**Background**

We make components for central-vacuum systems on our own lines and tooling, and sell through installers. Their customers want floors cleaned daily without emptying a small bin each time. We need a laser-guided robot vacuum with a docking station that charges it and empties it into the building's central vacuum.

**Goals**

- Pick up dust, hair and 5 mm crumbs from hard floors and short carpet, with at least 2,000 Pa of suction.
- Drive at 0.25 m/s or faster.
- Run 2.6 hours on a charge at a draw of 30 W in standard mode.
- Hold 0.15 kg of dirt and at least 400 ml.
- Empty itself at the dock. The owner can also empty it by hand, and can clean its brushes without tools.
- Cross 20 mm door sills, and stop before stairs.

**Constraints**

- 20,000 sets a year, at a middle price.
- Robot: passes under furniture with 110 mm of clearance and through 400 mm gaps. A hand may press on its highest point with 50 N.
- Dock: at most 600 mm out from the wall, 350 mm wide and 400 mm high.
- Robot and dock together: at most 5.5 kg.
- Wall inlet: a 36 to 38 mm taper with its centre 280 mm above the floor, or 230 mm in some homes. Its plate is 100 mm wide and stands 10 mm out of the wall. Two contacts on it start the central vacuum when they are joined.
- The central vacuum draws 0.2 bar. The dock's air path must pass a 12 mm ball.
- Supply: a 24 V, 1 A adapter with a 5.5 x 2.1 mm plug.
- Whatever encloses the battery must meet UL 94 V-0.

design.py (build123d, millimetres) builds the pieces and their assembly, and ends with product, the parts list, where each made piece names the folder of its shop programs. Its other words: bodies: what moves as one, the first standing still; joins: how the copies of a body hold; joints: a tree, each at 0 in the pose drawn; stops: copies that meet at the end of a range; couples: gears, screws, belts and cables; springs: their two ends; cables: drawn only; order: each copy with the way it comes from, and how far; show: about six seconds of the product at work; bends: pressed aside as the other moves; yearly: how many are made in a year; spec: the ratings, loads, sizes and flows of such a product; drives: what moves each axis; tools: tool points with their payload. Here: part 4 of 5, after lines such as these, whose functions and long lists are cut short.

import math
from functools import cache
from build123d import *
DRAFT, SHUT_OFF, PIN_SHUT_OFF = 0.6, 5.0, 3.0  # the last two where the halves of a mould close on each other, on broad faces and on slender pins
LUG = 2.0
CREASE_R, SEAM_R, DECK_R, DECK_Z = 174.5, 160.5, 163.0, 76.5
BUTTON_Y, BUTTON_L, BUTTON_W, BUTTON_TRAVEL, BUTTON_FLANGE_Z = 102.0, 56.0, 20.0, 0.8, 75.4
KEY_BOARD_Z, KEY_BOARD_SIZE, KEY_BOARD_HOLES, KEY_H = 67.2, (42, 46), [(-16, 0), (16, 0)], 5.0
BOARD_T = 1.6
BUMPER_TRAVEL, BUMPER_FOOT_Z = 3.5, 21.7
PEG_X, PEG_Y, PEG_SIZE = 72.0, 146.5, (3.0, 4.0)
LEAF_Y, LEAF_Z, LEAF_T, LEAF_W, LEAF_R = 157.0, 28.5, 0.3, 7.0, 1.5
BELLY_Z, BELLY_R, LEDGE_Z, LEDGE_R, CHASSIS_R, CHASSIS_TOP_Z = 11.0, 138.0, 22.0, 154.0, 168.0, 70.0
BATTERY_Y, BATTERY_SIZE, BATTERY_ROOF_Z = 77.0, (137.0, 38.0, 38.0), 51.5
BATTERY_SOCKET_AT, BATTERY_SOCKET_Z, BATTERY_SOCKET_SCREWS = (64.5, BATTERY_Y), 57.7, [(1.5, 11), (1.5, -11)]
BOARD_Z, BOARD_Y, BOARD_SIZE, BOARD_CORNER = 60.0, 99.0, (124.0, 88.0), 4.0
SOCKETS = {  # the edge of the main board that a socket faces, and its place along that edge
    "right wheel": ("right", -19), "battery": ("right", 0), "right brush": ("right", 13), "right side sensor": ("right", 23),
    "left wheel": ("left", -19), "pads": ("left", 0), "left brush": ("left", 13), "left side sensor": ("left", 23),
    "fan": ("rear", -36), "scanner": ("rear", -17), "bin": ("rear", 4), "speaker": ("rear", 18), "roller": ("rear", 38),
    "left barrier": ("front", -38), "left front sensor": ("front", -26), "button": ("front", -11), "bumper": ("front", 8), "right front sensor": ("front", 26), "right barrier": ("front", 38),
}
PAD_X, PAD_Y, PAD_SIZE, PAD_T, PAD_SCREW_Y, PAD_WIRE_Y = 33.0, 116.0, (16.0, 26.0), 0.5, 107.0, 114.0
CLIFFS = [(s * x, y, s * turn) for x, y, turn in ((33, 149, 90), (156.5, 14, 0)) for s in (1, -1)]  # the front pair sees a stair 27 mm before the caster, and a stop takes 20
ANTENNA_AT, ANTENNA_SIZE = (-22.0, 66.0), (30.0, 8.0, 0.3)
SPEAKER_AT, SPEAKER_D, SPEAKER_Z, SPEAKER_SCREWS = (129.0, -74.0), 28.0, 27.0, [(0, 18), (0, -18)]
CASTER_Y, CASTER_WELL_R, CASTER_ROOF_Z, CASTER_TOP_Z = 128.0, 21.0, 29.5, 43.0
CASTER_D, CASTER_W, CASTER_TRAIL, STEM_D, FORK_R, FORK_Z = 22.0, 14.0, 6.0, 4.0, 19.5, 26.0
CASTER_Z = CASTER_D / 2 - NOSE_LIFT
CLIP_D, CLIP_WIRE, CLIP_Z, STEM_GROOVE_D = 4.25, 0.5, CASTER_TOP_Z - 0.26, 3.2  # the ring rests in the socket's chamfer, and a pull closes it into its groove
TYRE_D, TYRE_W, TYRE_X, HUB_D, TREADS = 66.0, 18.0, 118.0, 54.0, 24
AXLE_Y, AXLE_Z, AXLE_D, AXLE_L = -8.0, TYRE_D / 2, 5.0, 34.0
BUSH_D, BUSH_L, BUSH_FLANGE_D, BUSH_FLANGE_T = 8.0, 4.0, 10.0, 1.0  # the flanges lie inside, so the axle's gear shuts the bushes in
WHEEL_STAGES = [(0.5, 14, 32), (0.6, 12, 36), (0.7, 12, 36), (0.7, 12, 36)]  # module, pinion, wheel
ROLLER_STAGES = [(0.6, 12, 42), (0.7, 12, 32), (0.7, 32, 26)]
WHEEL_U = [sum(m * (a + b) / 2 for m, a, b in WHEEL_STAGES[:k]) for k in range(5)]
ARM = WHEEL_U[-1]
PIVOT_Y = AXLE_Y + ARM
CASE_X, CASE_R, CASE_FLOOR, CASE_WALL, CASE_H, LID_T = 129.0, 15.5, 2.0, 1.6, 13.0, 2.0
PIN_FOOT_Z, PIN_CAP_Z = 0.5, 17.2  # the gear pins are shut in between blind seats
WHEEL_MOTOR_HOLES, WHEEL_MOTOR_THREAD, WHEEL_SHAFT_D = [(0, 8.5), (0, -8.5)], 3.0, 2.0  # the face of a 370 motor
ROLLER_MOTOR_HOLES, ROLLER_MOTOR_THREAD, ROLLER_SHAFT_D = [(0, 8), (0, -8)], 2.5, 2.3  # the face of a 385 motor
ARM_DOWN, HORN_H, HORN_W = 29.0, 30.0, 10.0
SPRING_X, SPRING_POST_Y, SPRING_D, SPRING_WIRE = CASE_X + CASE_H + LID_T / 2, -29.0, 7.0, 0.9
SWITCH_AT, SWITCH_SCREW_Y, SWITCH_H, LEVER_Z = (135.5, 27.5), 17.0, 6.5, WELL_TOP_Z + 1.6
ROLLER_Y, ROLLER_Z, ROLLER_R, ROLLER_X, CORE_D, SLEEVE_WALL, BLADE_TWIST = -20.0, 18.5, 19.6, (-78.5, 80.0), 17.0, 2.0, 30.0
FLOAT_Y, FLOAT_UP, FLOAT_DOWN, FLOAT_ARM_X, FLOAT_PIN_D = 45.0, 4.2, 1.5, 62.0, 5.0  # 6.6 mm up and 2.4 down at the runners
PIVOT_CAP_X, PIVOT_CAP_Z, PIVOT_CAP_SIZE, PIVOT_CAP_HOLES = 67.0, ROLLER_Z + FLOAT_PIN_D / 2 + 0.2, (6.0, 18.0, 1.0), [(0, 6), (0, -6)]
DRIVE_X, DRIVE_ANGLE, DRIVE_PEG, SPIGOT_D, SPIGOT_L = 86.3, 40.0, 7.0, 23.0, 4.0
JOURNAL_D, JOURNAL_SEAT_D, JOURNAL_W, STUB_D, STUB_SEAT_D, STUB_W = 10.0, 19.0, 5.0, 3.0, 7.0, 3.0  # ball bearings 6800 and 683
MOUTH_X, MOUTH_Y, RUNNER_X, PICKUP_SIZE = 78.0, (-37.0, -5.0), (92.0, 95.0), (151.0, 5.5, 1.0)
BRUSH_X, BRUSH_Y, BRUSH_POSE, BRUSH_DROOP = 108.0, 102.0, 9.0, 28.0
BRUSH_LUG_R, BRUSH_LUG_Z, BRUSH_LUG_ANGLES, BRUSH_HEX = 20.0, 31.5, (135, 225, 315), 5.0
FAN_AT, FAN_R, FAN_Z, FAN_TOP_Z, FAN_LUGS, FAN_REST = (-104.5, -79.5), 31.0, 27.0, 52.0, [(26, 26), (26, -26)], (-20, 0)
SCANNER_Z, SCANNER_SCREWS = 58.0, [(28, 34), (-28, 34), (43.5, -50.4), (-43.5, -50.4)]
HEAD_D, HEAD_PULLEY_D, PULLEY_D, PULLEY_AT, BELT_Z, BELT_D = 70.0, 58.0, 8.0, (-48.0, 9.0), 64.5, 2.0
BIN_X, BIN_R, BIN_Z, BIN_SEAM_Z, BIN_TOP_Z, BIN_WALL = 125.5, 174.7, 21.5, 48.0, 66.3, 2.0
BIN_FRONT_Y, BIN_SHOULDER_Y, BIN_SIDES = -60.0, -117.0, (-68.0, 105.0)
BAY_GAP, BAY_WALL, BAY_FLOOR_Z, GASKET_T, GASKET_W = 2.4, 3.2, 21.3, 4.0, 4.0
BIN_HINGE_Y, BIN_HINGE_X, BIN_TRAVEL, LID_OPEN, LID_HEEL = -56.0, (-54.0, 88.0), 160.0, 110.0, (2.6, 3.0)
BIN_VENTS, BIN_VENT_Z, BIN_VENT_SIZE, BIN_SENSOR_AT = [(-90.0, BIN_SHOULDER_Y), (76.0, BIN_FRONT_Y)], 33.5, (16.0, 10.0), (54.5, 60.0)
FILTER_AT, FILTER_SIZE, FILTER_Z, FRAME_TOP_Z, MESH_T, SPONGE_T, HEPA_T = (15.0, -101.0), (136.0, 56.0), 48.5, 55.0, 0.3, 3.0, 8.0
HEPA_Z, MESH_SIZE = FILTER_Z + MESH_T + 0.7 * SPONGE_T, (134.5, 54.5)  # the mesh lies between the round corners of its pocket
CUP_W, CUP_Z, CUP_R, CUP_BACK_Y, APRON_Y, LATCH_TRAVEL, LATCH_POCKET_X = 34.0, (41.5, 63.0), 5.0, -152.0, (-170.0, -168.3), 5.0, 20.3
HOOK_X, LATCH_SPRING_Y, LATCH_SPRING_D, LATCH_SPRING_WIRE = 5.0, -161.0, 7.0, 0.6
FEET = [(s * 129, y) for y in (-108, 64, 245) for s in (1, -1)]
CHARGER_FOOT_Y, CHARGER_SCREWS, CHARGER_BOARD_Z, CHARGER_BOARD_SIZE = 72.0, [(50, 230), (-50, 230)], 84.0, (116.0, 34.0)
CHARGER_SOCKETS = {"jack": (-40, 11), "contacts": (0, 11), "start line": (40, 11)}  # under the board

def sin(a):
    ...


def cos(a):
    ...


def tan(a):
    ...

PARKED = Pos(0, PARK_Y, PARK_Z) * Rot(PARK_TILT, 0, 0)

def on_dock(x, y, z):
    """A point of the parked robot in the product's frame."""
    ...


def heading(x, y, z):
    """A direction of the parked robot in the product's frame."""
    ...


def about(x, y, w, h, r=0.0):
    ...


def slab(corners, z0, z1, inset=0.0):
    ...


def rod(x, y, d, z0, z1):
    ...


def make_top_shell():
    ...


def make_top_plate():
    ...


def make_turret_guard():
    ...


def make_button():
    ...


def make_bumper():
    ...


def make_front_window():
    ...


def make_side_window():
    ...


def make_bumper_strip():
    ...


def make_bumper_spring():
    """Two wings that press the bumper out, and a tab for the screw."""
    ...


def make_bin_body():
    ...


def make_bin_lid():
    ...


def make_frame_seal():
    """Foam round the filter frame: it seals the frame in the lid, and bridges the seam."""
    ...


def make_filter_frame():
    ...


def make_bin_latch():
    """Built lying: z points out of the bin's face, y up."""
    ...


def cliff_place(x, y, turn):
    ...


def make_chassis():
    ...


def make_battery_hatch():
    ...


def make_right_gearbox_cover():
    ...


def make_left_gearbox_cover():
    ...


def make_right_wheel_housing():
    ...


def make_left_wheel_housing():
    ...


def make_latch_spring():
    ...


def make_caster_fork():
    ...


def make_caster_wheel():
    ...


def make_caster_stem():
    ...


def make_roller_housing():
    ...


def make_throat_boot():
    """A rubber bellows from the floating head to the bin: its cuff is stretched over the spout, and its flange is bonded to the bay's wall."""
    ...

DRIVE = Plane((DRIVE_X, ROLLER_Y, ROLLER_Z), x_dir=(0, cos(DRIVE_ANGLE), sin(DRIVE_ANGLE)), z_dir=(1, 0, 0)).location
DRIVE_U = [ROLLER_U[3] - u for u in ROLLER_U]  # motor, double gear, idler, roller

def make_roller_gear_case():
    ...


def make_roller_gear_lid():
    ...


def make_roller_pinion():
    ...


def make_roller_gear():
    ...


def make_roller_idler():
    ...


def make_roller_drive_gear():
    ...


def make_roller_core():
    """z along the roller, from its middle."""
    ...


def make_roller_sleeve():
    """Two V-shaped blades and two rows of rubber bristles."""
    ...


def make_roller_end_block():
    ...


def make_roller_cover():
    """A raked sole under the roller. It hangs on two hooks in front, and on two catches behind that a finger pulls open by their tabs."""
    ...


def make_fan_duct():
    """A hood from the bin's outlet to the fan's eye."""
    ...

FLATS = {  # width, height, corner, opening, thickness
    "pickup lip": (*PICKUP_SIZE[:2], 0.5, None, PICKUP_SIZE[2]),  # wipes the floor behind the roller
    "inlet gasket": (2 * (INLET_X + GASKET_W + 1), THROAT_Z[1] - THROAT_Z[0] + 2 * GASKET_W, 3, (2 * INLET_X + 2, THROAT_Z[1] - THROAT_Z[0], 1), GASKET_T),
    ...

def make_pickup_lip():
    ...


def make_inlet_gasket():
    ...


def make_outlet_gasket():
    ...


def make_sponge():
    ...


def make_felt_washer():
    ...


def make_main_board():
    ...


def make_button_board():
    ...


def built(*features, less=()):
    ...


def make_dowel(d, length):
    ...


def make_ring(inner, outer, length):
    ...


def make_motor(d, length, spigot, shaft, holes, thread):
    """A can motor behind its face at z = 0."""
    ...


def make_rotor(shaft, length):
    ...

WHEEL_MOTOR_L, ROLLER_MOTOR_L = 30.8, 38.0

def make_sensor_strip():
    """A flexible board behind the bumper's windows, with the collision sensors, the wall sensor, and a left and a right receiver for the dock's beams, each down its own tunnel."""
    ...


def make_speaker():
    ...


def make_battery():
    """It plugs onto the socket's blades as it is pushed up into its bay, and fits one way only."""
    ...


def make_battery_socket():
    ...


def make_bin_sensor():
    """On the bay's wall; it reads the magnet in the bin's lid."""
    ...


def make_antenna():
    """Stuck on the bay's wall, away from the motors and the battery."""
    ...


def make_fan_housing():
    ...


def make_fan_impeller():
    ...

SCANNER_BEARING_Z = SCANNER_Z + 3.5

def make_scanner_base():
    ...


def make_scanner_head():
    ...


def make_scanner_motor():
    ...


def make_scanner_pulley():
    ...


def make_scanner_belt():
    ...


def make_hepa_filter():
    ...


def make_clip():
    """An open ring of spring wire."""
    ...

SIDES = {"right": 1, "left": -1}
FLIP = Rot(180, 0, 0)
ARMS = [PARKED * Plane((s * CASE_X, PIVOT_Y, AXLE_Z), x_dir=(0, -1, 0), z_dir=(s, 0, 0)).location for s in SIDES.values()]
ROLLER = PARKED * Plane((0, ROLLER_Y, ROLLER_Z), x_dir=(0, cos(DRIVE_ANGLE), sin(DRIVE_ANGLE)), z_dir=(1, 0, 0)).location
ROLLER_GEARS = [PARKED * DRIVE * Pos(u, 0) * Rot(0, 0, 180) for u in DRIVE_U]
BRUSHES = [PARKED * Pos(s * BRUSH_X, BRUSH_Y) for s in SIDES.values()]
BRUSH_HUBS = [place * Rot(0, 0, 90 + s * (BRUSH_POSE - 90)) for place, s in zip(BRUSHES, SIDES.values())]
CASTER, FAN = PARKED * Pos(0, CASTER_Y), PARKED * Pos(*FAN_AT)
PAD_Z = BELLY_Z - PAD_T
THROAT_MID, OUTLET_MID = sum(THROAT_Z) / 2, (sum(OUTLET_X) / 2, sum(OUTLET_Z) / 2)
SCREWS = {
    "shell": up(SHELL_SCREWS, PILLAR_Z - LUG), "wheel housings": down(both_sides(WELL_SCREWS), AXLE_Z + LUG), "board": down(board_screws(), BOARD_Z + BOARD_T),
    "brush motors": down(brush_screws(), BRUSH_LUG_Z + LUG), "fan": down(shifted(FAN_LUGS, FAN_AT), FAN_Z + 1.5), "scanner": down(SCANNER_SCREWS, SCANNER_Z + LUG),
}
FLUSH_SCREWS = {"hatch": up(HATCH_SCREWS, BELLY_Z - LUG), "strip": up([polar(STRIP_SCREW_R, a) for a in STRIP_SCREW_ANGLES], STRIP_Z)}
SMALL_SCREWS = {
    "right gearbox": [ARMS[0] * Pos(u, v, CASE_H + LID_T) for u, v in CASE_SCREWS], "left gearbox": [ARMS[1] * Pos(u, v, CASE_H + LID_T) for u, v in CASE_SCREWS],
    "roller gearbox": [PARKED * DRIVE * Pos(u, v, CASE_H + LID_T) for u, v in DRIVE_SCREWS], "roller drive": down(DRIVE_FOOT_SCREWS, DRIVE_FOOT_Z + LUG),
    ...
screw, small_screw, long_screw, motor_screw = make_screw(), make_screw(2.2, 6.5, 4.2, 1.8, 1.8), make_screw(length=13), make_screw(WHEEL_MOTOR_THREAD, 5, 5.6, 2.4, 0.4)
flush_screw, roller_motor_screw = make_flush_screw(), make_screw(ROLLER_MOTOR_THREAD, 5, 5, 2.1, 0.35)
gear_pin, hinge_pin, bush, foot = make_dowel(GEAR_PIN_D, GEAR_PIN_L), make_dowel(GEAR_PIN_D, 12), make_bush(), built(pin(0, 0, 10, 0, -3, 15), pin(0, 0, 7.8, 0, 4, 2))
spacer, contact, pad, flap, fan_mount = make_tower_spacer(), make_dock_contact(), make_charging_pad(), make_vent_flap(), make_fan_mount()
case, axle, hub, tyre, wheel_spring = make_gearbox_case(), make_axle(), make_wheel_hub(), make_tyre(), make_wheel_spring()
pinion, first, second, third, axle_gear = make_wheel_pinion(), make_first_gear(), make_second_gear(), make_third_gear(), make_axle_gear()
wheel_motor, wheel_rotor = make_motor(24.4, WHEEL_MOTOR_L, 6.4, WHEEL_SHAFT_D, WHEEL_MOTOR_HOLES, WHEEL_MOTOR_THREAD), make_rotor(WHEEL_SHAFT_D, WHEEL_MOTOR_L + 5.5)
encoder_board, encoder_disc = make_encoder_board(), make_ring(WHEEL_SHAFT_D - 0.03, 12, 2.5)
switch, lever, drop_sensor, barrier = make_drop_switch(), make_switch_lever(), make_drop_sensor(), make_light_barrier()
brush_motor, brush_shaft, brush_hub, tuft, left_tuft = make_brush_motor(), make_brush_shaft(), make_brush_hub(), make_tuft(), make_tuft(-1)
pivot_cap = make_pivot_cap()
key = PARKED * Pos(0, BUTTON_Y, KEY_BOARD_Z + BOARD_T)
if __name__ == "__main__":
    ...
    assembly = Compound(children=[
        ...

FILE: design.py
        PARKED * make_chassis(),  # Chassis-1
        PARKED * make_top_shell(),  # Top shell-1
        PARKED * Pos(0, 0, DECK_Z) * make_top_plate(),  # Top plate-1
        PARKED * make_turret_guard(),  # Turret guard-1
        PARKED * make_button(),  # Button-1
        PARKED * Pos(0, BUTTON_Y, KEY_BOARD_Z) * make_button_board(),  # Button board-1
        key * built(slab(about(0, 0, 6, 6), 0, 3.4), less=[rod(0, 0, 3.5, 1, KEY_H)]),  # Key switch-1
        key * built(rod(0, 0, 3.5, 1, KEY_H)),  # Key plunger-1
        PARKED * make_bumper(),  # Bumper-1
        PARKED * make_bumper_strip(),  # Bumper strip-1
        PARKED * make_front_window(),  # Front window-1
        PARKED * make_side_window(),  # Side window-1
        PARKED * make_sensor_strip(),  # Sensor strip-1
        PARKED * Plane((0, LEAF_Y, LEAF_Z), x_dir=(-1, 0, 0), z_dir=(0, 1, 0)).location * make_bumper_spring(),  # Bumper spring-1
        *[PARKED * Pos(s * PEG_X, 0) * barrier for s in (1, -1)],  # Light barrier
        *[PARKED * cliff_place(*cliff) * drop_sensor for cliff in CLIFFS],  # Drop sensor
        *[PARKED * Pos(s * PAD_X, PAD_Y, PAD_Z) * pad for s in (1, -1)],  # Charging pad
        PARKED * Pos(0, BOARD_Y, BOARD_Z) * make_main_board(),  # Main board-1
        PARKED * make_antenna(),  # Antenna-1
        PARKED * make_battery(),  # Battery-1
        PARKED * make_battery_socket(),  # Battery socket-1
        PARKED * make_battery_hatch(),  # Battery hatch-1
        PARKED * Pos(*SPEAKER_AT, SPEAKER_Z) * make_speaker(),  # Speaker-1
        CASTER * make_caster_fork(),  # Caster fork-1
        CASTER * make_caster_stem(),  # Caster stem-1
        CASTER * Pos(0, 0, CLIP_Z) * make_clip(),  # Clip-1
        CASTER * Pos(0, -CASTER_TRAIL, CASTER_Z) * Rot(0, 90, 0) * make_caster_wheel(),  # Caster wheel-1
        CASTER * Pos(-10, -CASTER_TRAIL, CASTER_Z) * Rot(0, 90, 0) * make_dowel(3, 20),  # Caster pin-1
        *[arm * case for arm in ARMS],  # Gearbox case
        ARMS[0] * make_right_gearbox_cover(),  # Right gearbox cover-1
        ARMS[1] * make_left_gearbox_cover(),  # Left gearbox cover-1
        *[arm * wheel_motor for arm in ARMS],  # Wheel motor
        *[arm * wheel_rotor for arm in ARMS],  # Wheel rotor
        *[arm * Rot(0, 0, turn) * encoder_board for arm, turn in zip(ARMS, (180, 0))],  # Encoder board
        *[arm * Pos(0, 0, -WHEEL_MOTOR_L - 5) * encoder_disc for arm in ARMS],  # Encoder disc
        *[arm * pinion for arm in ARMS],  # Wheel pinion
        *[arm * Pos(WHEEL_U[1], 0) * first for arm in ARMS],  # First gear
        *[arm * Pos(WHEEL_U[2], 0) * second for arm in ARMS],  # Second gear
        *[arm * Pos(WHEEL_U[3], 0) * third for arm in ARMS],  # Third gear
        *[arm * Pos(ARM, 0) * axle_gear for arm in ARMS],  # Axle gear
        *[place * Pos(0, 0, PIN_FOOT_Z) * gear_pin for place in [arm * Pos(u, 0) for arm in ARMS for u in WHEEL_U[1:4]] + ROLLER_GEARS[1:3]],  # Gear pin
        *[arm * place * bush for arm in ARMS for place in (Pos(ARM, 0, CASE_FLOOR) * FLIP, Pos(ARM, 0, CASE_H))],  # Bush
        *[arm * Pos(ARM, 0, CASE_H + BUSH_L - AXLE_L) * axle for arm in ARMS],  # Axle
        *[arm * Pos(ARM, 0, TYRE_X - CASE_X) * hub for arm in ARMS],  # Wheel hub
        *[arm * Pos(ARM, 0, TYRE_X - CASE_X) * tyre for arm in ARMS],  # Tyre
        *[arm * Pos(u, v, CASE_FLOOR) * motor_screw for arm in ARMS for u, v in WHEEL_MOTOR_HOLES],  # Motor screw
        *[ROLLER_GEARS[0] * Pos(u, v, CASE_FLOOR) * roller_motor_screw for u, v in ROLLER_MOTOR_HOLES],  # Roller motor screw
        PARKED * make_right_wheel_housing(),  # Right wheel housing-1
        PARKED * make_left_wheel_housing(),  # Left wheel housing-1
        *[PARKED * Pos(s * SPRING_X, PIVOT_Y - HORN_W / 2, AXLE_Z + HORN_H) * Rot(90, 0, 0) * wheel_spring for s in (1, -1)],  # Wheel spring
        *[PARKED * Pos(s * SWITCH_AT[0], 0) * switch for s in (1, -1)],  # Drop switch
        *[PARKED * Pos(s * SWITCH_AT[0], 0, LEVER_Z) * Rot(0, 90 - 90 * s, 0) * lever for s in (1, -1)],  # Switch lever
        PARKED * make_roller_housing(),  # Roller housing-1
        PARKED * make_throat_boot(),  # Throat boot-1
        *[PARKED * Pos(s * PIVOT_CAP_X, FLOAT_Y, PIVOT_CAP_Z) * pivot_cap for s in (1, -1)],  # Pivot cap
        PARKED * DRIVE * make_roller_gear_case(),  # Roller gear case-1
        PARKED * DRIVE * make_roller_gear_lid(),  # Roller gear lid-1
        ROLLER_GEARS[0] * make_motor(27.7, ROLLER_MOTOR_L, 10, ROLLER_SHAFT_D, ROLLER_MOTOR_HOLES, ROLLER_MOTOR_THREAD),  # Roller motor-1
        ROLLER_GEARS[0] * make_rotor(ROLLER_SHAFT_D, ROLLER_MOTOR_L),  # Roller rotor-1
        ROLLER_GEARS[0] * make_roller_pinion(),  # Roller pinion-1
        ROLLER_GEARS[1] * make_roller_gear(),  # Roller gear-1
        ROLLER_GEARS[2] * make_roller_idler(),  # Roller idler-1
        ROLLER_GEARS[3] * make_roller_drive_gear(),  # Roller drive gear-1
        ROLLER_GEARS[3] * Pos(0, 0, CASE_FLOOR - JOURNAL_W) * make_ring(13.4, JOURNAL_SEAT_D, JOURNAL_W),  # Drive bearing outer ring-1
        ROLLER_GEARS[3] * Pos(0, 0, CASE_FLOOR - JOURNAL_W) * make_ring(JOURNAL_D, 12.9, JOURNAL_W),  # Drive bearing inner ring-1
        ROLLER_GEARS[3] * Pos(0, 0, CASE_H) * make_ring(4.7, STUB_SEAT_D, STUB_W),  # Lid bearing outer ring-1
        ROLLER_GEARS[3] * Pos(0, 0, CASE_H) * make_ring(STUB_D, 4.3, STUB_W),  # Lid bearing inner ring-1
        ROLLER * make_roller_core(),  # Roller core-1
        ROLLER * make_roller_sleeve(),  # Roller sleeve-1
        ROLLER * Pos(0, 0, DRIVE_X - SPIGOT_L - FLATS["felt washer"][4]) * make_felt_washer(),  # Felt washer-1
        ROLLER * Pos(0, 0, ROLLER_X[0] + 0.5) * make_ring(8.6, 13, 5),  # Roller bearing outer ring-1
        ROLLER * Pos(0, 0, ROLLER_X[0] + 0.5) * make_ring(4, 6.9, 5),  # Roller bearing inner ring-1
        ROLLER * Pos(0, 0, ROLLER_X[0] - 10) * make_dowel(4, 16),  # Roller pin-1
        ROLLER * Rot(0, 0, -DRIVE_ANGLE) * make_roller_end_block(),  # Roller end block-1
        PARKED * make_roller_cover(),  # Roller cover-1
        PARKED * Pos(0, MOUTH_Y[0], PICKUP_SIZE[1] / 2) * Rot(-90, 0, 0) * make_pickup_lip(),  # Pickup lip-1
        *[place * Rot(0, 0, turn) * brush_motor for place, turn in zip(BRUSHES, (0, 90))],  # Brush motor
        *[place * brush_shaft for place in BRUSH_HUBS],  # Brush shaft
        *[place * brush_hub for place in BRUSH_HUBS],  # Brush hub
        *[BRUSH_HUBS[0] * Rot(0, 0, 120 * k) * tuft for k in range(3)],  # Tuft
        *[BRUSH_HUBS[1] * Rot(0, 0, 120 * k) * left_tuft for k in range(3)],  # Left tuft
        FAN * make_fan_housing(),  # Fan housing-1
        FAN * make_fan_impeller(),  # Fan impeller-1
        *[FAN * Pos(x, y, FAN_Z - LUG) * fan_mount for x, y in (*FAN_LUGS, FAN_REST)],  # Fan mount
        FAN * make_fan_duct(),  # Fan duct-1
        PARKED * Pos(0, BIN_FRONT_Y + BAY_GAP + 0.3, THROAT_MID) * Rot(90, 0, 0) * make_inlet_gasket(),  # Inlet gasket-1
        PARKED * Pos(OUTLET_MID[0], BIN_SHOULDER_Y + BAY_GAP + 0.2, OUTLET_MID[1]) * Rot(90, 0, 0) * make_outlet_gasket(),  # Outlet gasket-1
        PARKED * make_scanner_base(),  # Scanner base-1
        PARKED * make_scanner_head(),  # Scanner head-1
        PARKED * Pos(0, 0, SCANNER_BEARING_Z) * make_ring(25, 28.8, 7),  # Scanner bearing inner ring-1
        PARKED * Pos(0, 0, SCANNER_BEARING_Z) * make_ring(29.3, 37, 7),  # Scanner bearing outer ring-1
        PARKED * Pos(*PULLEY_AT) * make_scanner_motor(),  # Scanner motor-1
        PARKED * Pos(*PULLEY_AT) * make_scanner_pulley(),  # Scanner pulley-1
        PARKED * Rot(0, 0, math.degrees(math.atan2(*PULLEY_AT[::-1]))) * make_scanner_belt(),  # Scanner belt-1
        PARKED * make_bin_body(),  # Bin body-1
        PARKED * make_bin_lid(),  # Bin lid-1
        *[PARKED * Pos(x - 6, BIN_HINGE_Y, BIN_SEAM_Z) * Rot(0, 90, 0) * hinge_pin for x in BIN_HINGE_X],  # Hinge pin
        PARKED * make_filter_frame(),  # Filter frame-1
        PARKED * make_frame_seal(),  # Frame seal-1
        PARKED * Pos(BIN_SENSOR_AT[0], BIN_FRONT_Y - BIN_WALL - 0.16, BIN_SENSOR_AT[1]) * Rot(90, 0, 0) * built(rod(0, 0, 6, 0, 3)),  # Magnet-1
        PARKED * make_bin_sensor(),  # Bin sensor-1
        PARKED * Pos(*FILTER_AT, FILTER_Z) * built(slab(about(0, 0, *MESH_SIZE, 2), 0, MESH_T)),  # Mesh-1
        PARKED * Pos(*FILTER_AT, FILTER_Z + MESH_T) * make_sponge(),  # Sponge-1
        PARKED * Pos(*FILTER_AT, HEPA_Z) * make_hepa_filter(),  # HEPA filter-1
        *[PARKED * Pos(x, y - BIN_WALL - (BIN_SEAM_Z - BIN_VENT_Z) * tan(DRAFT), BIN_VENT_Z) * Rot(90 - DRAFT, 0, 0) * flap for x, y in BIN_VENTS],  # Vent flap
        PARKED * Rot(90, 0, 0) * make_bin_latch(),  # Bin latch-1
        PARKED * Pos(0, LATCH_SPRING_Y, BIN_Z + BIN_WALL) * make_latch_spring(),  # Latch spring-1
        *[place * screw for group in SCREWS.values() for place in group],  # Screw
        *[place * flush_screw for group in FLUSH_SCREWS.values() for place in group],  # Flush screw
        *[place * small_screw for group in SMALL_SCREWS.values() for place in group],  # Small screw
    ])


# The product


def copies(name, count, first=1):
    return [f"{name}-{k}" for k in range(first, first + count)]


def numbered(name, groups):
    sizes = [len(g) for g in groups.values()]
    return {key: copies(name, sizes[k], 1 + sum(sizes[:k])) for k, key in enumerate(groups)}


def one(*names, n=1):
    return [f"{name}-{n}" for name in names]

def made(name, material, finish, **more):
    return {name: {"folder": name.lower().replace(" ", "_"), "material": material, "finish": finish, **more}}


def bought(name, what, finish, grams, **more):
    return {name: {"bought": what, "finish": finish, "grams": grams, **more}}


def tapped(holes, d, pitch):
    return [{"male": False, "d": d, "pitch": pitch, "from": [u, v, 0], "to": [u, v, -4]} for u, v in holes]


def hinge(name, on, at, axis, **more):
    return {"name": name, "type": "hinge", "on": on, "moves": name, "at": on_dock(*at), "axis": heading(*axis), **more}


def slide(name, on, at, axis, travel, **more):
    return {"name": name, "type": "slide", "on": on, "moves": name, "at": on_dock(*at), "axis": heading(*axis), "range": [0, travel], **more}


def put(names, way, travel, **more):
    """A step on the parked robot; way is in the robot's frame."""
    return {"put": names, "from": heading(*way), "travel": travel, **more}


def lower(names, way, travel):
    """A step on the dock."""
    return {"put": names, "from": list(way), "travel": travel}


def group(name, first, *steps):
    return {"group": name, "steps": [{"put": first}, *steps]}


X, Y, Z, LEFT, BACK, BELOW = (1, 0, 0), (0, 1, 0), (0, 0, 1), (-1, 0, 0), (0, -1, 0), (0, 0, -1)
WHITE, GREY_WHITE, GREY, BLACK, SMOKE, BLUE_GREY, DARK = "#eceef0 plastic", "#e6e5e5 plastic", "#a39e9e plastic", "#1c1c1e plastic", "#a8a2a2 clear", "#5b6d86 plastic", "#121214 plastic"
BIG, SMALL, FLUSH = numbered("Screw", SCREWS), numbered("Small screw", SMALL_SCREWS), numbered("Flush screw", FLUSH_SCREWS)
WHEEL_MOTOR, ROLLER_MOTOR = "brushed motor 370, 12 V 5 W, 5300 rpm, with knurled shaft and rear shaft", "brushed motor 385, 14.4 V 12 W, 9500 rpm, with knurled shaft"
BRUSH_MOTOR, BLOWER = "side brush gear motor 12 V 2 W, 40:1, 160 rpm", "brushless blower motor 14.4 V 30 W, 2300 Pa, with impeller, driver and speed signal"
SCANNER = "360 degree laser scanner module 5 V 2.5 W, with motor, belt, 6805 ball race, optical index and inductive power"
DROP_SWITCH, KEY_SWITCH = "lever microswitch 30 V 1 A", "long-travel tactile switch 6 x 6 x 5, 24 V 50 mA, with a rubber plunger that closes it at 0.4 of its 1 mm"
GEAR_NAMES = ("wheel rotor", "first gear", "second gear", "third gear", "wheel")
WHEEL_MESHES = [("Wheel pinion", "First gear"), ("First gear", "Second gear"), ("Second gear", "Third gear"), ("Third gear", "Axle gear")]
ROLLER_NAMES, ROLLER_MESHES = ("roller rotor", "roller gear", "roller idler", "roller"), one("Roller pinion", "Roller gear", "Roller idler", "Roller drive gear")
TRAVEL, CLEAR, TRAVEL_SLOPE, BRUSH_PARK = 600.0, 520.0, 2.2, -14.0

pieces = {
    **made("Ramp", "ABS", GREY_WHITE), **made("Duct cover", "ABS", GREY_WHITE), **made("Mouth seal", "rubber EPDM", "black rubber"),
    **made("Tower spacer", "ABS", GREY_WHITE), **made("Tower head", "ABS", GREY_WHITE),
    **made("Charger base", "ABS V0", GREY_WHITE), **made("Charger housing", "ABS V0", "#dedada plastic"), **made("Charger window", "PC", DARK),
    **made("Charger board", "FR4", "green"), **made("Dock contact", "phosphor bronze", "nickel", flexible=True),
    **made("Chassis", "PC-ABS V0", GREY), **made("Top shell", "ABS", WHITE), **made("Top plate", "acrylic", "#4c4c4e plastic"),
    **made("Turret guard", "PC-ABS", "#d8d8da plastic"), **made("Button", "PC", "#d2d2d4 plastic"), **made("Button board", "FR4", "green"), **made("Main board", "FR4", "green"),
    **made("Bumper", "ABS", WHITE), **made("Bumper strip", "ABS", WHITE), **made("Front window", "PC", DARK), **made("Side window", "PC", DARK),
    **made("Bumper spring", "stainless spring steel 301", "stainless steel", flexible=True), **made("Charging pad", "brass C260", "nickel"), **made("Battery hatch", "ABS V0", GREY),
    **made("Caster fork", "acetal (POM)", BLACK), **made("Caster stem", "cold-heading steel C10C", "zinc steel"), **made("Caster wheel", "PA6", "white plastic"),
    **made("Gearbox case", "PA6-GF30", BLACK), **made("Right gearbox cover", "acetal (POM)", BLACK), **made("Left gearbox cover", "acetal (POM)", BLACK),
    **made("Wheel pinion", "acetal (POM)", "white plastic"), **made("First gear", "PA6", "#e8dfc4 plastic"), **made("Second gear", "acetal (POM)", "white plastic"),
    **made("Third gear", "PA6", "#e8dfc4 plastic"), **made("Axle gear", "acetal (POM)", "white plastic"), **made("Axle", "cold-heading steel C10C", "zinc steel"),
    **made("Wheel hub", "ABS", "dark grey plastic"), **made("Tyre", "rubber NR", "black rubber"), **made("Wheel spring", "spring steel", "steel"),
    **made("Right wheel housing", "ABS", BLACK), **made("Left wheel housing", "ABS", BLACK),
    **made("Roller housing", "ABS", BLACK), **made("Roller gear case", "PA6-GF30", BLACK), **made("Roller gear lid", "PA6-GF30", BLACK),
    **made("Roller pinion", "acetal (POM)", "white plastic"), **made("Roller gear", "PA6", "#e8dfc4 plastic"), **made("Roller idler", "acetal (POM)", "white plastic"), **made("Roller drive gear", "PA6", "#e8dfc4 plastic"),
    **made("Roller core", "ABS", "grey plastic"), **made("Roller sleeve", "rubber NR", "#3c5a86 rubber"), **made("Felt washer", "felt", "grey felt"),
    **made("Roller end block", "acetal (POM)", "grey plastic"), **made("Roller cover", "ABS", "dark grey plastic"), **made("Brush hub", "PA6", "#33425e plastic"),
    **made("Pickup lip", "rubber EPDM", "black rubber"), **made("Throat boot", "rubber EPDM", "black rubber"), **made("Pivot cap", "galvanised steel DX51D", "zinc steel"),
    **made("Fan mount", "rubber NR", "black rubber"), **made("Fan duct", "ABS", BLACK), **made("Inlet gasket", "foam", "black foam"), **made("Outlet gasket", "foam", "black foam"),
    **made("Bin body", "PC", SMOKE), **made("Bin lid", "PC", SMOKE), **made("Filter frame", "ABS", "#7d8aa0 plastic"), **made("Sponge", "foam", "black foam"),
    **made("Vent flap", "rubber EPDM", "#c4c0c0 rubber"), **made("Bin latch", "ABS", BLUE_GREY), **made("Latch spring", "stainless steel 304", "stainless steel"),
    "Screw": {"bought": "TAPPING 2.9x9.5"}, "Long screw": {"bought": "TAPPING 2.9x13"}, "Small screw": {"bought": "TAPPING 2.2x6.5"},
    **bought("Flush screw", "ISO 7050 countersunk tapping screw 2.9 x 9.5", "zinc steel", 0.35, material="steel", threads=[{"male": True, "d": 2.9, "pitch": -1.1, "from": [0, 0, -1.3], "to": [0, 0, -9.5]}]),
    # The motor screws come with a patch of thread lock, which their names leave out
    "Motor screw": {"bought": "ISO7045 M3x5"}, "Roller motor screw": {"bought": "ISO7045 M2.5x5"},
    # A knurl stands 0.2 mm proud and bites into the plastic; it is drawn plain, as are those of the axles, the caster's stem and the motor shafts
    **bought("Hinge pin", "steel pin 2 x 12, knurled at one end", "steel", 0.3, material="steel"), **bought("Caster pin", "steel pin 3 x 20, knurled at one end", "steel", 1.1, material="steel"),
    **bought("Roller pin", "steel pin 4 x 16, knurled at one end", "steel", 1.6, material="steel"), "Gear pin": {"bought": "ISO2338 2x16"},
    "Magnet": {"bought": "MAGNET 6x3"}, "Jack": {"bought": "JACK 5.5x2.1"}, "Jack nut": {"bought": "ISO4035 M8x1"},
    "Roller bearing inner ring": {"bought": "BEARING 624"}, "Roller bearing outer ring": {"bought": "BEARING 624"},
    "Drive bearing inner ring": {"bought": "BEARING 6800"}, "Drive bearing outer ring": {"bought": "BEARING 6800"}, "Lid bearing inner ring": {"bought": "BEARING 683"}, "Lid bearing outer ring": {"bought": "BEARING 683"},
    **bought("Clip", "round wire snap ring 4.75 x 0.5", "steel", 0.02, material="spring steel", flexible=True),
    **bought("Inlet elbow", "central vacuum inlet elbow for 35 mm hose, with a 38 mm tapered spigot, two start contacts and a 2.5 mm socket", "white plastic", 35, material="PVC"),
    **bought("Antenna", "self-adhesive 2.4 GHz antenna 30 x 8, with a 1.13 mm coaxial lead and U.FL plug", "black plastic", 0.8),
    **bought("Foot", "push-in rubber foot 10 x 3, with a 7.8 mm stem for a 7 mm hole", "black rubber", 0.4, material="rubber"),
    **bought("Bush", "flanged sintered bronze bush 5 x 8 x 4, flange 10 x 1", "bronze", 0.8, material="sintered bronze"),
    **bought("Hose", "central vacuum hose 35 mm with a 38 mm tapered cuff, 1350 mm, cut to length", "grey plastic", 70, material="PVC"),
    **bought("Start plug", "2-pole jack plug 2.5 mm, 30 V 1 A, moulded onto its lead", "white plastic", 1.5),
    **bought("Wheel motor", WHEEL_MOTOR, "zinc steel", 54, threads=tapped(WHEEL_MOTOR_HOLES, WHEEL_MOTOR_THREAD, 0.5)), **bought("Wheel rotor", WHEEL_MOTOR, "steel", 1),
    **bought("Encoder board", "Hall encoder board 3.3 V for a 370 motor, with keyed socket", "green plastic", 2), **bought("Encoder disc", "ring magnet 12 x 2 x 2.5, 12 poles", "black plastic", 1.2),
    **bought("Roller motor", ROLLER_MOTOR, "zinc steel", 76, threads=tapped(ROLLER_MOTOR_HOLES, ROLLER_MOTOR_THREAD, 0.45)), **bought("Roller rotor", ROLLER_MOTOR, "steel", 1),
    **bought("Brush motor", BRUSH_MOTOR, "black plastic", 48), **bought("Brush shaft", BRUSH_MOTOR, "white plastic", 2),
    **bought("Tuft", "nylon bristle tuft 2.6 x 92 in a soft root, curled to the left", "black plastic", 0.5, material="PA6", flexible=True),
    **bought("Left tuft", "nylon bristle tuft 2.6 x 92 in a soft root, curled to the right", "black plastic", 0.5, material="PA6", flexible=True),
    **bought("Fan housing", BLOWER, "white plastic", 125), **bought("Fan impeller", BLOWER, "black plastic", 25),
    **bought("Scanner base", SCANNER, "black plastic", 55), **bought("Scanner head", SCANNER, DARK, 80),
    **bought("Scanner bearing inner ring", SCANNER, "steel", 8), **bought("Scanner bearing outer ring", SCANNER, "steel", 14),
    **bought("Scanner motor", SCANNER, "zinc steel", 21), **bought("Scanner pulley", SCANNER, "white plastic", 0.6), **bought("Scanner belt", SCANNER, "black rubber", 1, material="rubber"),
    **bought("Battery", "lithium-ion pack 14.4 V 5800 mAh, 8 x 18650, with protection board and thermistor", "#2a78d0 plastic", 400),
    **bought("Battery socket", "3-pole blade socket 30 V 7 A for a battery pack, in UL 94 V-0 plastic", "black plastic", 1.5), **bought("Bin sensor", "Hall switch 3.3 V in a flat case", "black plastic", 0.5),
    **bought("Speaker", "speaker 28 mm, 8 ohm 1 W", "zinc steel", 8), **bought("Drop sensor", "infrared drop sensor 3.3 V", "black plastic", 2),
    **bought("Light barrier", "slotted light barrier 3.3 V", "black plastic", 1),
    # The strip is a flexible board, made to the bumper's length by a supplier and not sold from a catalogue
    **bought("Sensor strip", "flexible infrared sensor strip 3.3 V, 11 collision sensors, a wall sensor and two 38 kHz beacon receivers", "#8a5a20 plastic", 9),
    **bought("Drop switch", DROP_SWITCH, "black plastic", 1), **bought("Switch lever", DROP_SWITCH, "stainless steel", 0.1, flexible=True, material="stainless spring steel 301"),
    **bought("Key switch", KEY_SWITCH, "black plastic", 0.2), **bought("Key plunger", KEY_SWITCH, "black rubber", 0.05, material="rubber"),
    **bought("Frame seal", "self-adhesive soft foam seal 3 x 6 with a bevelled edge, cut to length", "#7d8aa0 foam", 1.5, material="foam"),
    **bought("Mesh", "nylon filter mesh, cut to 134.5 x 54.5", "white plastic", 1, material="PA6"), **bought("HEPA filter", "pleated HEPA filter 136 x 56 x 8", "white paper", 14),
}

bodies = {
    "dock": [],
    "robot": [*one("Chassis", "Top shell", "Top plate", "Turret guard", "Button board", "Key switch", "Key plunger", "Bumper spring", "Main board", "Battery", "Battery socket", "Bin sensor", "Battery hatch", "Speaker", "Right wheel housing", "Left wheel housing",
                   "Throat boot", "Antenna", "Fan housing", "Fan duct", "Inlet gasket", "Outlet gasket", "Scanner base", "Scanner bearing inner ring", "Scanner motor", "Scanner belt"),
              *(c for name in ("Light barrier", "Charging pad", "Wheel spring", "Drop switch", "Switch lever", "Brush motor", "Pivot cap") for c in copies(name, 2)),
              *copies("Drop sensor", 4), *copies("Fan mount", 3), *FLUSH["hatch"],
              *(c for names in BIG.values() for c in names), *(c for key, names in SMALL.items() if key not in ("right gearbox", "left gearbox", "roller gearbox", "roller drive", "contacts") for c in names)],
    "roller head": [*one("Roller housing", "Roller gear case", "Roller gear lid", "Roller motor", "Felt washer", "Drive bearing outer ring", "Lid bearing outer ring", "Roller bearing inner ring", "Roller pin", "Roller end block",
                         "Roller cover", "Pickup lip"), *copies("Gear pin", 2, 7), *copies("Roller motor screw", 2), *SMALL["roller gearbox"], *SMALL["roller drive"]],
    "bumper": [*one("Bumper", "Bumper strip", "Front window", "Side window", "Sensor strip"), *FLUSH["strip"]],
    "button": one("Button"),
    "caster": one("Caster fork", "Caster stem", "Clip", "Caster pin"), "caster wheel": one("Caster wheel"),
    "roller": one("Roller core", "Roller sleeve", "Roller bearing outer ring", "Roller drive gear", "Drive bearing inner ring", "Lid bearing inner ring"),
    "roller idler": one("Roller idler"), "roller gear": one("Roller gear"), "roller rotor": one("Roller rotor", "Roller pinion"),
    "fan": one("Fan impeller"), "scanner": one("Scanner head", "Scanner bearing outer ring"), "scanner pulley": one("Scanner pulley"),
    "bin": [*one("Bin body", "Latch spring"), *copies("Hinge pin", 2), *copies("Vent flap", 2)],
    "bin lid": one("Bin lid", "Magnet", "Filter frame", "Frame seal", "Mesh", "Sponge", "HEPA filter"), "latch": one("Bin latch"),
}

joins = [
    ["Duct cover-1", "Ramp-1", "weld"], ["Mouth seal-1", "Ramp-1", "glue"], *([c, "Ramp-1", "press"] for c in copies("Foot", len(FEET))), ["Hose-1", "Ramp-1", "press"],
    ["Inlet elbow-1", "Hose-1", "press"], ["Start plug-1", "Inlet elbow-1", "press"],
    ["Tower spacer-1", "Ramp-1", "rests"], ["Tower spacer-2", "Tower spacer-1", "rests"], ["Tower head-1", "Tower spacer-2", "rests"],
    ["Charger base-1", "Ramp-1", "rests"], ["Charger window-1", "Charger housing-1", "glue"],
    ["Top plate-1", "Top shell-1", "glue"], ["Key switch-1", "Button board-1", "solder"], *([c, "Bumper-1", "glue"] for c in one("Front window", "Side window", "Sensor strip")),
    ["Caster stem-1", "Caster fork-1", "press"], ["Caster pin-1", "Caster fork-1", "press"], ["Clip-1", "Caster stem-1", "snap"],
    ["Roller pinion-1", "Roller rotor-1", "press"], ["Felt washer-1", "Roller gear case-1", "glue"],
    ["Roller sleeve-1", "Roller core-1", "glue"], ["Roller bearing outer ring-1", "Roller core-1", "press"], ["Roller pin-1", "Roller bearing inner ring-1", "press"], ["Roller pin-1", "Roller end block-1", "press"],
    ["Drive bearing outer ring-1", "Roller gear case-1", "press"], ["Lid bearing outer ring-1", "Roller gear lid-1", "press"], *([c, "Roller drive gear-1", "press"] for c in one("Drive bearing inner ring", "Lid bearing inner ring")),
    ["Roller cover-1", "Roller housing-1", "snap"], ["Pickup lip-1", "Roller cover-1", "glue"], *([c, "Chassis-1", "glue"] for c in one("Throat boot", "Inlet gasket", "Antenna")), ["Outlet gasket-1", "Fan duct-1", "glue"], ["Fan mount-3", "Chassis-1", "glue"],
    *([c, "Bin body-1", "press"] for c in copies("Hinge pin", 2)), *([c, "Bin body-1", "snap"] for c in one("Bin latch", "Bin lid")), ["Frame seal-1", "Filter frame-1", "glue"], ["Filter frame-1", "Bin lid-1", "snap"],
    ["Magnet-1", "Bin lid-1", "glue"], ["Bin sensor-1", "Chassis-1", "glue"],
    # A flap is taped along its upper edge only, and bends inward to let air in when the central vacuum draws
    *([c, "Bin body-1", "glue"] for c in copies("Vent flap", 2)),
]

joints = [
    {"name": "travel", "type": "turn-slide", "on": "dock", "moves": "robot", "at": on_dock(0, AXLE_Y, 0), "axis": [0, -cos(TRAVEL_SLOPE), -sin(TRAVEL_SLOPE)], "about": list(Z), "range": {"slide": [0, TRAVEL], "turn": [-180, 180]}, "loose": True,
     "after": {"right brush": BRUSH_PARK, "left brush": BRUSH_PARK, "travel.slide": CLEAR}},
    slide("bumper", "robot", (0, PEG_Y, LEDGE_Z), BACK, BUMPER_TRAVEL),
    # The key's rubber plunger lifts the button back to its upper stop
    slide("button", "robot", (0, BUTTON_Y, DECK_Z), BELOW, BUTTON_TRAVEL, holds_by=["Button-1", "Key plunger-1"]),
    hinge("caster", "robot", (0, CASTER_Y, CASTER_ROOF_Z), Z), hinge("caster wheel", "caster", (0, CASTER_Y - CASTER_TRAIL, CASTER_Z), X),
    hinge("roller head", "robot", (0, FLOAT_Y, ROLLER_Z), LEFT, range=[-FLOAT_DOWN, FLOAT_UP], lifted=True),
    *(hinge(name, "roller head", (DRIVE_X, ROLLER_Y + u * cos(DRIVE_ANGLE), ROLLER_Z + u * sin(DRIVE_ANGLE)), LEFT) for name, u in zip(ROLLER_NAMES, DRIVE_U)),
    hinge("fan", "robot", (*FAN_AT, FAN_Z + 8), Z), hinge("scanner", "robot", (0, 0, BELT_Z), Z), hinge("scanner pulley", "robot", (*PULLEY_AT, BELT_Z), Z),
    slide("bin", "robot", (0, FILTER_AT[1], BIN_Z), BACK, BIN_TRAVEL, comes_out=True, after={"latch": LATCH_TRAVEL}),
    slide("latch", "bin", (0, LATCH_SPRING_Y, CUP_Z[0]), BELOW, LATCH_TRAVEL),
    # Two catches hold the lid shut; wide open it leans past its hinge on its heels
    hinge("bin lid", "bin", (0, BIN_HINGE_Y, BIN_SEAM_Z), LEFT, range=[0, LID_OPEN], after={"latch": LATCH_TRAVEL, "bin": BIN_TRAVEL}, holds_by=["Bin lid-1", "Bin body-1"]),
]
couples = [{"follows": ROLLER_NAMES[k], "drive": ROLLER_NAMES[k + 1], "ratio": -b / a, "between": ROLLER_MESHES[k:k + 2]} for k, (_, a, b) in reversed(list(enumerate(ROLLER_STAGES)))]
couples.append({"follows": "scanner pulley", "drive": "scanner", "between": ["Scanner pulley-1", "Scanner head-1"], "belt": "Scanner belt-1"})
stops = [{"joint": "bumper", "at": at, "between": ["Bumper strip-1", "Chassis-1"]} for at in (0, BUMPER_TRAVEL)]
stops += [*({"joint": "latch", "at": at, "between": ["Bin latch-1", "Bin body-1"]} for at in (0, LATCH_TRAVEL)),
          {"joint": "button", "at": 0, "between": ["Button-1", "Top plate-1"]}, {"joint": "button", "at": BUTTON_TRAVEL, "between": ["Button-1", "Top shell-1"]},
          *({"joint": "bin lid", "at": at, "between": ["Bin lid-1", "Bin body-1"]} for at in (0, LID_OPEN)),
          {"joint": "roller head", "at": -FLOAT_DOWN, "between": ["Roller housing-1", "Chassis-1"]}, {"joint": "roller head", "at": FLOAT_UP, "between": ["Roller cover-1", "Chassis-1"]}]
springs = [{"copy": "Latch spring-1", "from": ["bin", on_dock(0, LATCH_SPRING_Y, BIN_Z + BIN_WALL)], "to": ["latch", on_dock(0, LATCH_SPRING_Y, CUP_Z[0])]},
           {"copy": "Bumper spring-1", "from": ["robot", on_dock(0, LEAF_Y, LEAF_Z)], "to": ["bumper", on_dock(30, 169.4, LEAF_Z)]}]
bends = [["Bumper spring-1", "Bumper-1"], ["Key plunger-1", "Button-1"], ["Throat boot-1", "Roller housing-1"], *(["Mouth seal-1", c] for c in one("Roller cover", "Caster wheel", "Caster fork"))]
drives = [{"joint": "roller", "by": one("Roller motor", "Roller rotor"), "rated": 0.06, "peak": 0.14, "speed": 7500, "brake": False},
          {"joint": "fan", "by": one("Fan housing", "Fan impeller"), "rated": 0.012, "peak": 0.02, "speed": 102000, "brake": False},
          {"joint": "scanner", "by": one("Scanner motor", "Scanner pulley"), "rated": 0.006, "peak": 0.02, "speed": 1980, "brake": False}]
wheel_groups = []

for n, (side, s) in enumerate(SIDES.items(), 1):
    own, out, back = lambda *names: one(*names, n=n), (s, 0, 0), (-s, 0, 0)
    arm, cover, housing, brush = f"{side} arm", f"{side.title()} gearbox cover-1", f"{side.title()} wheel housing-1", f"{side} brush"
    pins, bushes, motor_screws, tufts = copies("Gear pin", 3, 3 * n - 2), copies("Bush", 2, 2 * n - 1), copies("Motor screw", 2, 2 * n - 1), copies("Tuft" if s > 0 else "Left tuft", 3)
    train = [f"{side} {name}" for name in GEAR_NAMES]
    bodies[arm] = [*own("Gearbox case", "Wheel motor", "Encoder board"), cover, *pins, *bushes, *motor_screws, *SMALL[f"{side} gearbox"]]
    bodies.update(zip(train, (own("Wheel rotor", "Wheel pinion", "Encoder disc"), own("First gear"), own("Second gear"), own("Third gear"), own("Axle gear", "Axle", "Wheel hub", "Tyre"))))
    bodies[brush] = [*own("Brush shaft", "Brush hub"), *tufts]
    joints += [hinge(arm, "robot", (s * CASE_X, PIVOT_Y, AXLE_Z), X, range=[0, ARM_DOWN], lifted=True, after={brush: BRUSH_PARK}),
               *(hinge(name, arm, (s * CASE_X, PIVOT_Y - u, AXLE_Z), LEFT) for name, u in zip(train, WHEEL_U)),
               hinge(brush, "robot", (s * BRUSH_X, BRUSH_Y, BRUSH_LUG_Z), (0, 0, s))]
    couples += [{"follows": train[k], "drive": train[k + 1], "ratio": -b / a, "between": own(*WHEEL_MESHES[k])} for k, (_, a, b) in reversed(list(enumerate(WHEEL_STAGES)))]
    stops += [{"joint": arm, "at": 0, "between": [*own("Gearbox case"), housing]}, {"joint": arm, "at": ARM_DOWN, "between": [cover, housing]}]
    springs.append({"copy": f"Wheel spring-{n}", "from": ["robot", on_dock(s * SPRING_X, SPRING_POST_Y, AXLE_Z + HORN_H)], "to": [arm, on_dock(s * SPRING_X, PIVOT_Y - HORN_W / 2, AXLE_Z + HORN_H)]})
    bends += [[f"Switch lever-{n}", cover], *([c, "Mouth seal-1"] for c in tufts)]
    drives += [{"joint": train[-1], "by": own("Wheel motor", "Wheel rotor"), "rated": 0.25, "peak": 0.5, "speed": 510, "brake": False},
               {"joint": brush, "by": own("Brush motor", "Brush shaft"), "rated": 0.03, "peak": 0.1, "speed": 960, "brake": False}]
    joins += [[bushes[0], *own("Gearbox case"), "press"], [bushes[1], cover, "press"], [*own("Encoder board", "Wheel motor"), "solder"], [*own("Brush hub", "Brush shaft"), "snap"],
              *([*own(*pair), "press"] for pair in (("Wheel pinion", "Wheel rotor"), ("Encoder disc", "Wheel rotor"), ("Axle gear", "Axle"), ("Wheel hub", "Axle"), ("Tyre", "Wheel hub"))),
              *([c, f"Brush hub-{n}", "glue"] for c in tufts)]
    wheel_groups += [
        group(f"{side} motor", own("Wheel motor", "Wheel rotor"), put(own("Wheel pinion"), out, 12), put(own("Encoder board"), back, 10), put(own("Encoder disc"), back, 10)),
        group(f"{side} axle", own("Axle"), put(own("Axle gear"), out, 15)), group(f"{side} cover", [cover], put(bushes[1:], back, 10)), group(f"{side} tyre", own("Wheel hub"), put(own("Tyre"), out, 22)),
        group(f"{side} drive", own("Gearbox case"), put([*pins, bushes[0]], out, 20), put([f"@{side} motor"], back, 40), put(motor_screws, out, 20),
              put(own("First gear"), out, 15), put(own("Third gear"), out, 15), put(own("Second gear"), out, 15), put([f"@{side} axle"], out, 40),
              put([f"@{side} cover"], out, 10), put(SMALL[f"{side} gearbox"], out, 12), put([f"@{side} tyre"], back, 25)),
        group(f"{side} side brush", own("Brush hub"), put(tufts, BELOW, 10))]

order = [
    *wheel_groups,
    group("caster unit", one("Caster fork"), put(one("Caster stem"), BELOW, 30), put(one("Caster wheel"), BELOW, 25), put(one("Caster pin"), X, 35), put(one("Clip"), Z, 10)),
    group("roller motor", one("Roller motor", "Roller rotor"), put(one("Roller pinion"), X, 12)),
    group("roller lid", one("Roller gear lid"), put(one("Lid bearing outer ring", "Lid bearing inner ring"), LEFT, 10)),
    group("roller drive", one("Roller gear case"), put(one("Drive bearing outer ring", "Drive bearing inner ring"), X, 25), put(copies("Gear pin", 2, 7), X, 20),
          put(["@roller motor"], LEFT, 20), put(copies("Roller motor screw", 2), X, 20), put(one("Roller gear"), X, 15), put(one("Roller idler"), X, 15),
          put(one("Roller drive gear"), X, 30), put(["@roller lid"], X, 10), put(SMALL["roller gearbox"], X, 12), put(one("Felt washer"), LEFT, 15)),
    group("roller head", one("Roller housing"), put(["@roller drive"], X, 60), put(SMALL["roller drive"], Z, 12), put(one("Throat boot"), BACK, 10)),
    group("sole", one("Roller cover"), put(one("Pickup lip"), BELOW, 10)),
    group("end block", one("Roller end block"), put(one("Roller pin"), X, 20), put(one("Roller bearing inner ring", "Roller bearing outer ring"), X, 12)),
    group("roller unit", one("Roller core"), put(one("Roller sleeve"), X, 165), put(["@end block"], LEFT, 15)),
    group("key board", one("Button board"), put(one("Key switch", "Key plunger"), Z, 10)),
    group("top", one("Top shell"), put(one("Turret guard"), Z, 15), put(SMALL["guard"], Z, 35), put(one("Button"), Z, 12), put(one("Top plate"), Z, 30), put(["@key board"], BELOW, 15), put(SMALL["button board"], BELOW, 12)),
    group("bumper unit", one("Bumper"), put(one("Front window"), Y, 10), put(one("Side window"), X, 10), put(one("Sensor strip"), (-0.2, -1, 0), 180)),
    group("filter", one("Filter frame"), put(one("Frame seal"), Z, 15), put(one("Mesh"), Z, 12), put(one("Sponge"), Z, 12), put(one("HEPA filter"), Z, 12)),
    group("lid unit", one("Bin lid"), put(one("Magnet"), BELOW, 25), put(["@filter"], BELOW, 25)),
    group("bin unit", one("Bin body"), put(copies("Vent flap", 2), Z, 30), put(one("Latch spring"), Z, 30), put(one("Bin latch"), Z, 25), put(["@lid unit"], Z, 30), put(["Hinge pin-1"], LEFT, 20), put(["Hinge pin-2"], X, 20)),
    group("whole robot", one("Chassis"),
          put(copies("Charging pad", 2), BELOW, 10), put(SMALL["pads"], BELOW, 12), put([*copies("Drop sensor", 4), *copies("Light barrier", 2), "Speaker-1", "Bumper spring-1"], Z, 60),
          put([*SMALL["drop sensors"], *SMALL["barriers"], *SMALL["speaker"], *SMALL["leaf"]], Z, 60),
          put(["@right drive"], Z, 80), put(["@left drive"], Z, 80), put(one("Right wheel housing", "Left wheel housing"), Z, 60), put(BIG["wheel housings"], Z, 50),
          put(copies("Wheel spring", 2), Z, 20), put(one("Drop switch", "Switch lever"), Z, 30), put(one("Drop switch", "Switch lever", n=2), Z, 30), put(SMALL["switches"], Z, 20),
          put(["@roller head"], Z, 80), put(copies("Pivot cap", 2), Z, 60), put(SMALL["pivots"], Z, 60),
          put(one("Brush motor", "Brush shaft"), Z, 70), put(one("Brush motor", "Brush shaft", n=2), Z, 70), put(BIG["brush motors"], Z, 50),
          put(copies("Fan mount", 3), Z, 60), put(one("Fan housing", "Fan impeller"), Z, 60), put(BIG["fan"], Z, 60), put(one("Fan duct"), Z, 30), put(SMALL["duct"], Z, 30),
          put(one("Inlet gasket", "Outlet gasket"), BACK, 30), put(one("Bin sensor", "Antenna", "Battery socket"), Z, 30), put(SMALL["battery socket"], Z, 20),
          put(one("Main board"), Z, 20), put(BIG["board"], Z, 20), put([f"{name}-1" for name in pieces if name.startswith("Scanner")], Z, 40), put(BIG["scanner"], Z, 45),
          put(["@bin unit"], BACK, BIN_TRAVEL), put(["@top"], Z, 85), put(BIG["shell"], BELOW, 70), put(["@bumper unit"], Y, 190), put(one("Bumper strip"), BELOW, 25), put(FLUSH["strip"], BELOW, 15),
          put(one("Battery"), BELOW, 50), put(one("Battery hatch"), BELOW, 10), put(FLUSH["hatch"], BELOW, 15),
          {"put": ["@roller unit"], "path": [heading(-5, 0, 0), heading(0, 0, -45)]}, put(["@sole"], BELOW, 25), put(["@caster unit"], BELOW, 40),
          put(["@right side brush"], BELOW, 25), put(["@left side brush"], BELOW, 25)),
    group("charger top", one("Charger housing"), lower(one("Charger window"), BACK, 30), lower(one("Jack"), LEFT, 20), lower(one("Jack nut"), X, 15)),
    group("charger", one("Charger base"), lower(copies("Dock contact", 2), Z, 15), lower(SMALL["contacts"], Z, 12), lower(one("Charger board"), Z, 10), lower(["@charger top"], Z, 60), lower(copies("Long screw", 2), BELOW, 80)),
    {"put": ["Ramp-1"]}, lower(one("Duct cover"), BELOW, 10), lower(copies("Foot", len(FEET)), BELOW, 10), lower(one("Mouth seal"), Z, 15), lower(["@charger"], Z, 40),
    lower(["Tower spacer-1"], Z, 90), lower(["Tower spacer-2"], Z, 40), lower(one("Hose"), Z, 70), lower(one("Inlet elbow"), Z, 30), lower(one("Start plug"), BACK, 20),
    lower(one("Tower head"), Z, 170), put(["@whole robot"], Z, 60),
]


def socket(name):
    """Where a lead enters the main board."""
    edge, along = SOCKETS[name]
    (w, h), z = BOARD_SIZE, BOARD_Z + BOARD_T + 2.4
    w, h = w - 14 * (name == "battery") - 8 * (name == "pads"), h - 8 * (name == "fan")  # their plugs are deeper
    return {"right": ((w / 2, BOARD_Y + along, z), LEFT), "left": ((-w / 2, BOARD_Y + along, z), X), "rear": ((along, BOARD_Y - h / 2, z), Y), "front": ((along, BOARD_Y + h / 2, z), BACK)}[edge]


def cores(d, colours, points):
    """The cores of a lead side by side, through (body, place, direction) points."""
    found, aside = [{"d": d, "finish": f"{colour} plastic", "through": []} for colour in colours], Vector(1, 0.1, 0)
    for body, place, way in points:
        way = Vector(*way).normalized()
        aside = (aside - way * aside.dot(way)).normalized()
        for k, core in enumerate(found):
            core["through"].append([body, list(Vector(*place) + aside * d * (k - (len(found) - 1) / 2)), list(way)])
    return found


def lead(d, colours, start, *points, to, side=1):
    """A lead in the robot through (place, direction) pairs, mirrored for side -1; start is the body of its first end."""
    points = [((side * p[0], *p[1:]), (side * w[0], *w[1:])) for p, w in points] + [socket(to)]
    return cores(d, colours, [("robot" if k else start, on_dock(*p), heading(*w)) for k, (p, w) in enumerate(points)])


def dock_socket(name, aside=0.0):
    x, y = CHARGER_SOCKETS[name]
    return (x + aside, CHARGER_SCREWS[0][1] + y, CHARGER_BOARD_Z - 6), Z


def dock_lead(d, colours, *points):
    return cores(d, colours, [("dock", p, w) for p, w in points])


WAYS = ("red", "black", "white", "yellow", "blue", "green")
POWER, SIGNAL = WAYS[:2], WAYS[:3]

# Rails:  24 V 1 A from the adapter > jack > charger board > dock contacts > pads > 2 A fuse > CN3704 charger (16.8 V, 1 A, thermistor), which needs no controller and wakes a flat pack.
#         14.4 V 5 A from the battery, through the 7 A fuse and the main switch, a MOSFET that the key or the dock turns on and the controller holds on; off, the pack gives under 0.1 mA.
#         5 V 1.5 A from a buck converter; 3.3 V 0.6 A from a regulator; a load switch on each cuts the scanner and the sensors in standby.
# Wheel motors (limited to 0.8 A): a DRV8870 bridge each; their encoders and drop switches go to the controller on the same 8-pole plug.
# Roller motor (2 A peak) and brush motors (0.5 A): a low-side MOSFET each, on 2-pole plugs; a shunt under each tells of a jam.
# Fan (2.1 A): its own driver, on 14.4 V with speed command and signal. Scanner (5 V 0.5 A): serial line to the mapping module, whose antenna hangs on a coaxial lead.
# Drop sensors, light barriers, bin sensor, sensor strip and button board: 3.3 V and controller inputs. Speaker: PAM8302 amplifier.
# There are no brakes: a key press, a drop or a stall makes the controller stop all drives, and a long press or its watchdog opens the main switch.
# The charger sends a left, a middle and a right code, which the two receivers in the bumper steer by.
# The charger's relay closes the central vacuum's start line, which runs up the tower to the elbow in the wall inlet. The adapter and its lead are left out
cables = [
    *lead(1.8, ("red", "white", "black"), "robot", ((BATTERY_SOCKET_AT[0] + 1.5, BATTERY_Y, BATTERY_SOCKET_Z + 1.5), Z), ((72, 84, 68), (1, 1.5, 0)), ((75, 96, 65.5), (-0.6, 1, -0.2)), to="battery"),
    *lead(1, SIGNAL, "robot", ((BIN_SENSOR_AT[0], BIN_FRONT_Y + BAY_GAP + BAY_WALL + 1, BIN_SENSOR_AT[1] + 4), Z), ((50, -15, 66), Y), ((42, 20, 66), (-0.1, 1, 0)), ((36, 41, 65), (-1, 1, 0)), ((14, 45, 63.5), LEFT), to="bin"),
    *lead(1.6, POWER, "roller head", ((DRIVE_X - ROLLER_MOTOR_L, 20, 60), LEFT), ((40, 28, 58), Y), ((40, 42, 59), Y), to="roller"),
    *lead(1.5, WAYS[:4], "robot", ((-80, -62, FAN_TOP_Z), Z), ((-79, -52, 62), Y), ((-72, 0, 62), Y), ((-50, 36, 64), (1, 1, 0)), to="fan"),
    *lead(1, WAYS[:4], "robot", ((-10, 37, SCANNER_Z + 1), Y), to="scanner"),
    *lead(1, POWER, "robot", ((*SPEAKER_AT, SPEAKER_Z + 7), Z), ((122, -60, 56), (-1, 1, 1)), ((100, -40, 66), (-1, 1, 0)), ((62, -10, 70), (-1, 1.5, 0)), ((46, 26, 71), (-0.4, 1, 0)), ((30, 45, 67), (-1, 0.5, -0.2)), to="speaker"),
    *lead(1, WAYS[:5], "robot", ((-11, BUTTON_Y + KEY_BOARD_SIZE[1] / 2, KEY_BOARD_Z + BOARD_T + 2.4), Y), ((-17, 143, 70.5), Y), ((-15, 154, 67), (1, 0, -0.5)), to="button"),
    # The bumper's lead has a loop, so that it is plugged in while the bumper stands 100 mm off
    *lead(1, WAYS, "bumper", ((20, 169.6, 47), (-1, -0.8, 0)), ((0, 163, 43), LEFT), ((-40, 158, 40), LEFT), ((-52, 154, 45), Z), ((-38, 157, 50), X), ((-8, 157, 51), X), ((7, 153, 59), (0.3, -0.5, 1)), to="bumper"),
    *cores(1.13, ["grey"], [("robot", on_dock(*p), heading(*w)) for p, w in (((ANTENNA_AT[0] - 12, -54.2, ANTENNA_AT[1]), (-1, 0.5, 0)), ((-56, -36, 67), (-0.5, 1, 0)), ((-65, 8, 67), Y), ((-46, 58, 69), (1, 1.5, 0)),
                                                                               ((-14, BOARD_Y - 13, BOARD_Z + BOARD_T + 4), (1, 0.5, -0.2)))]),
]
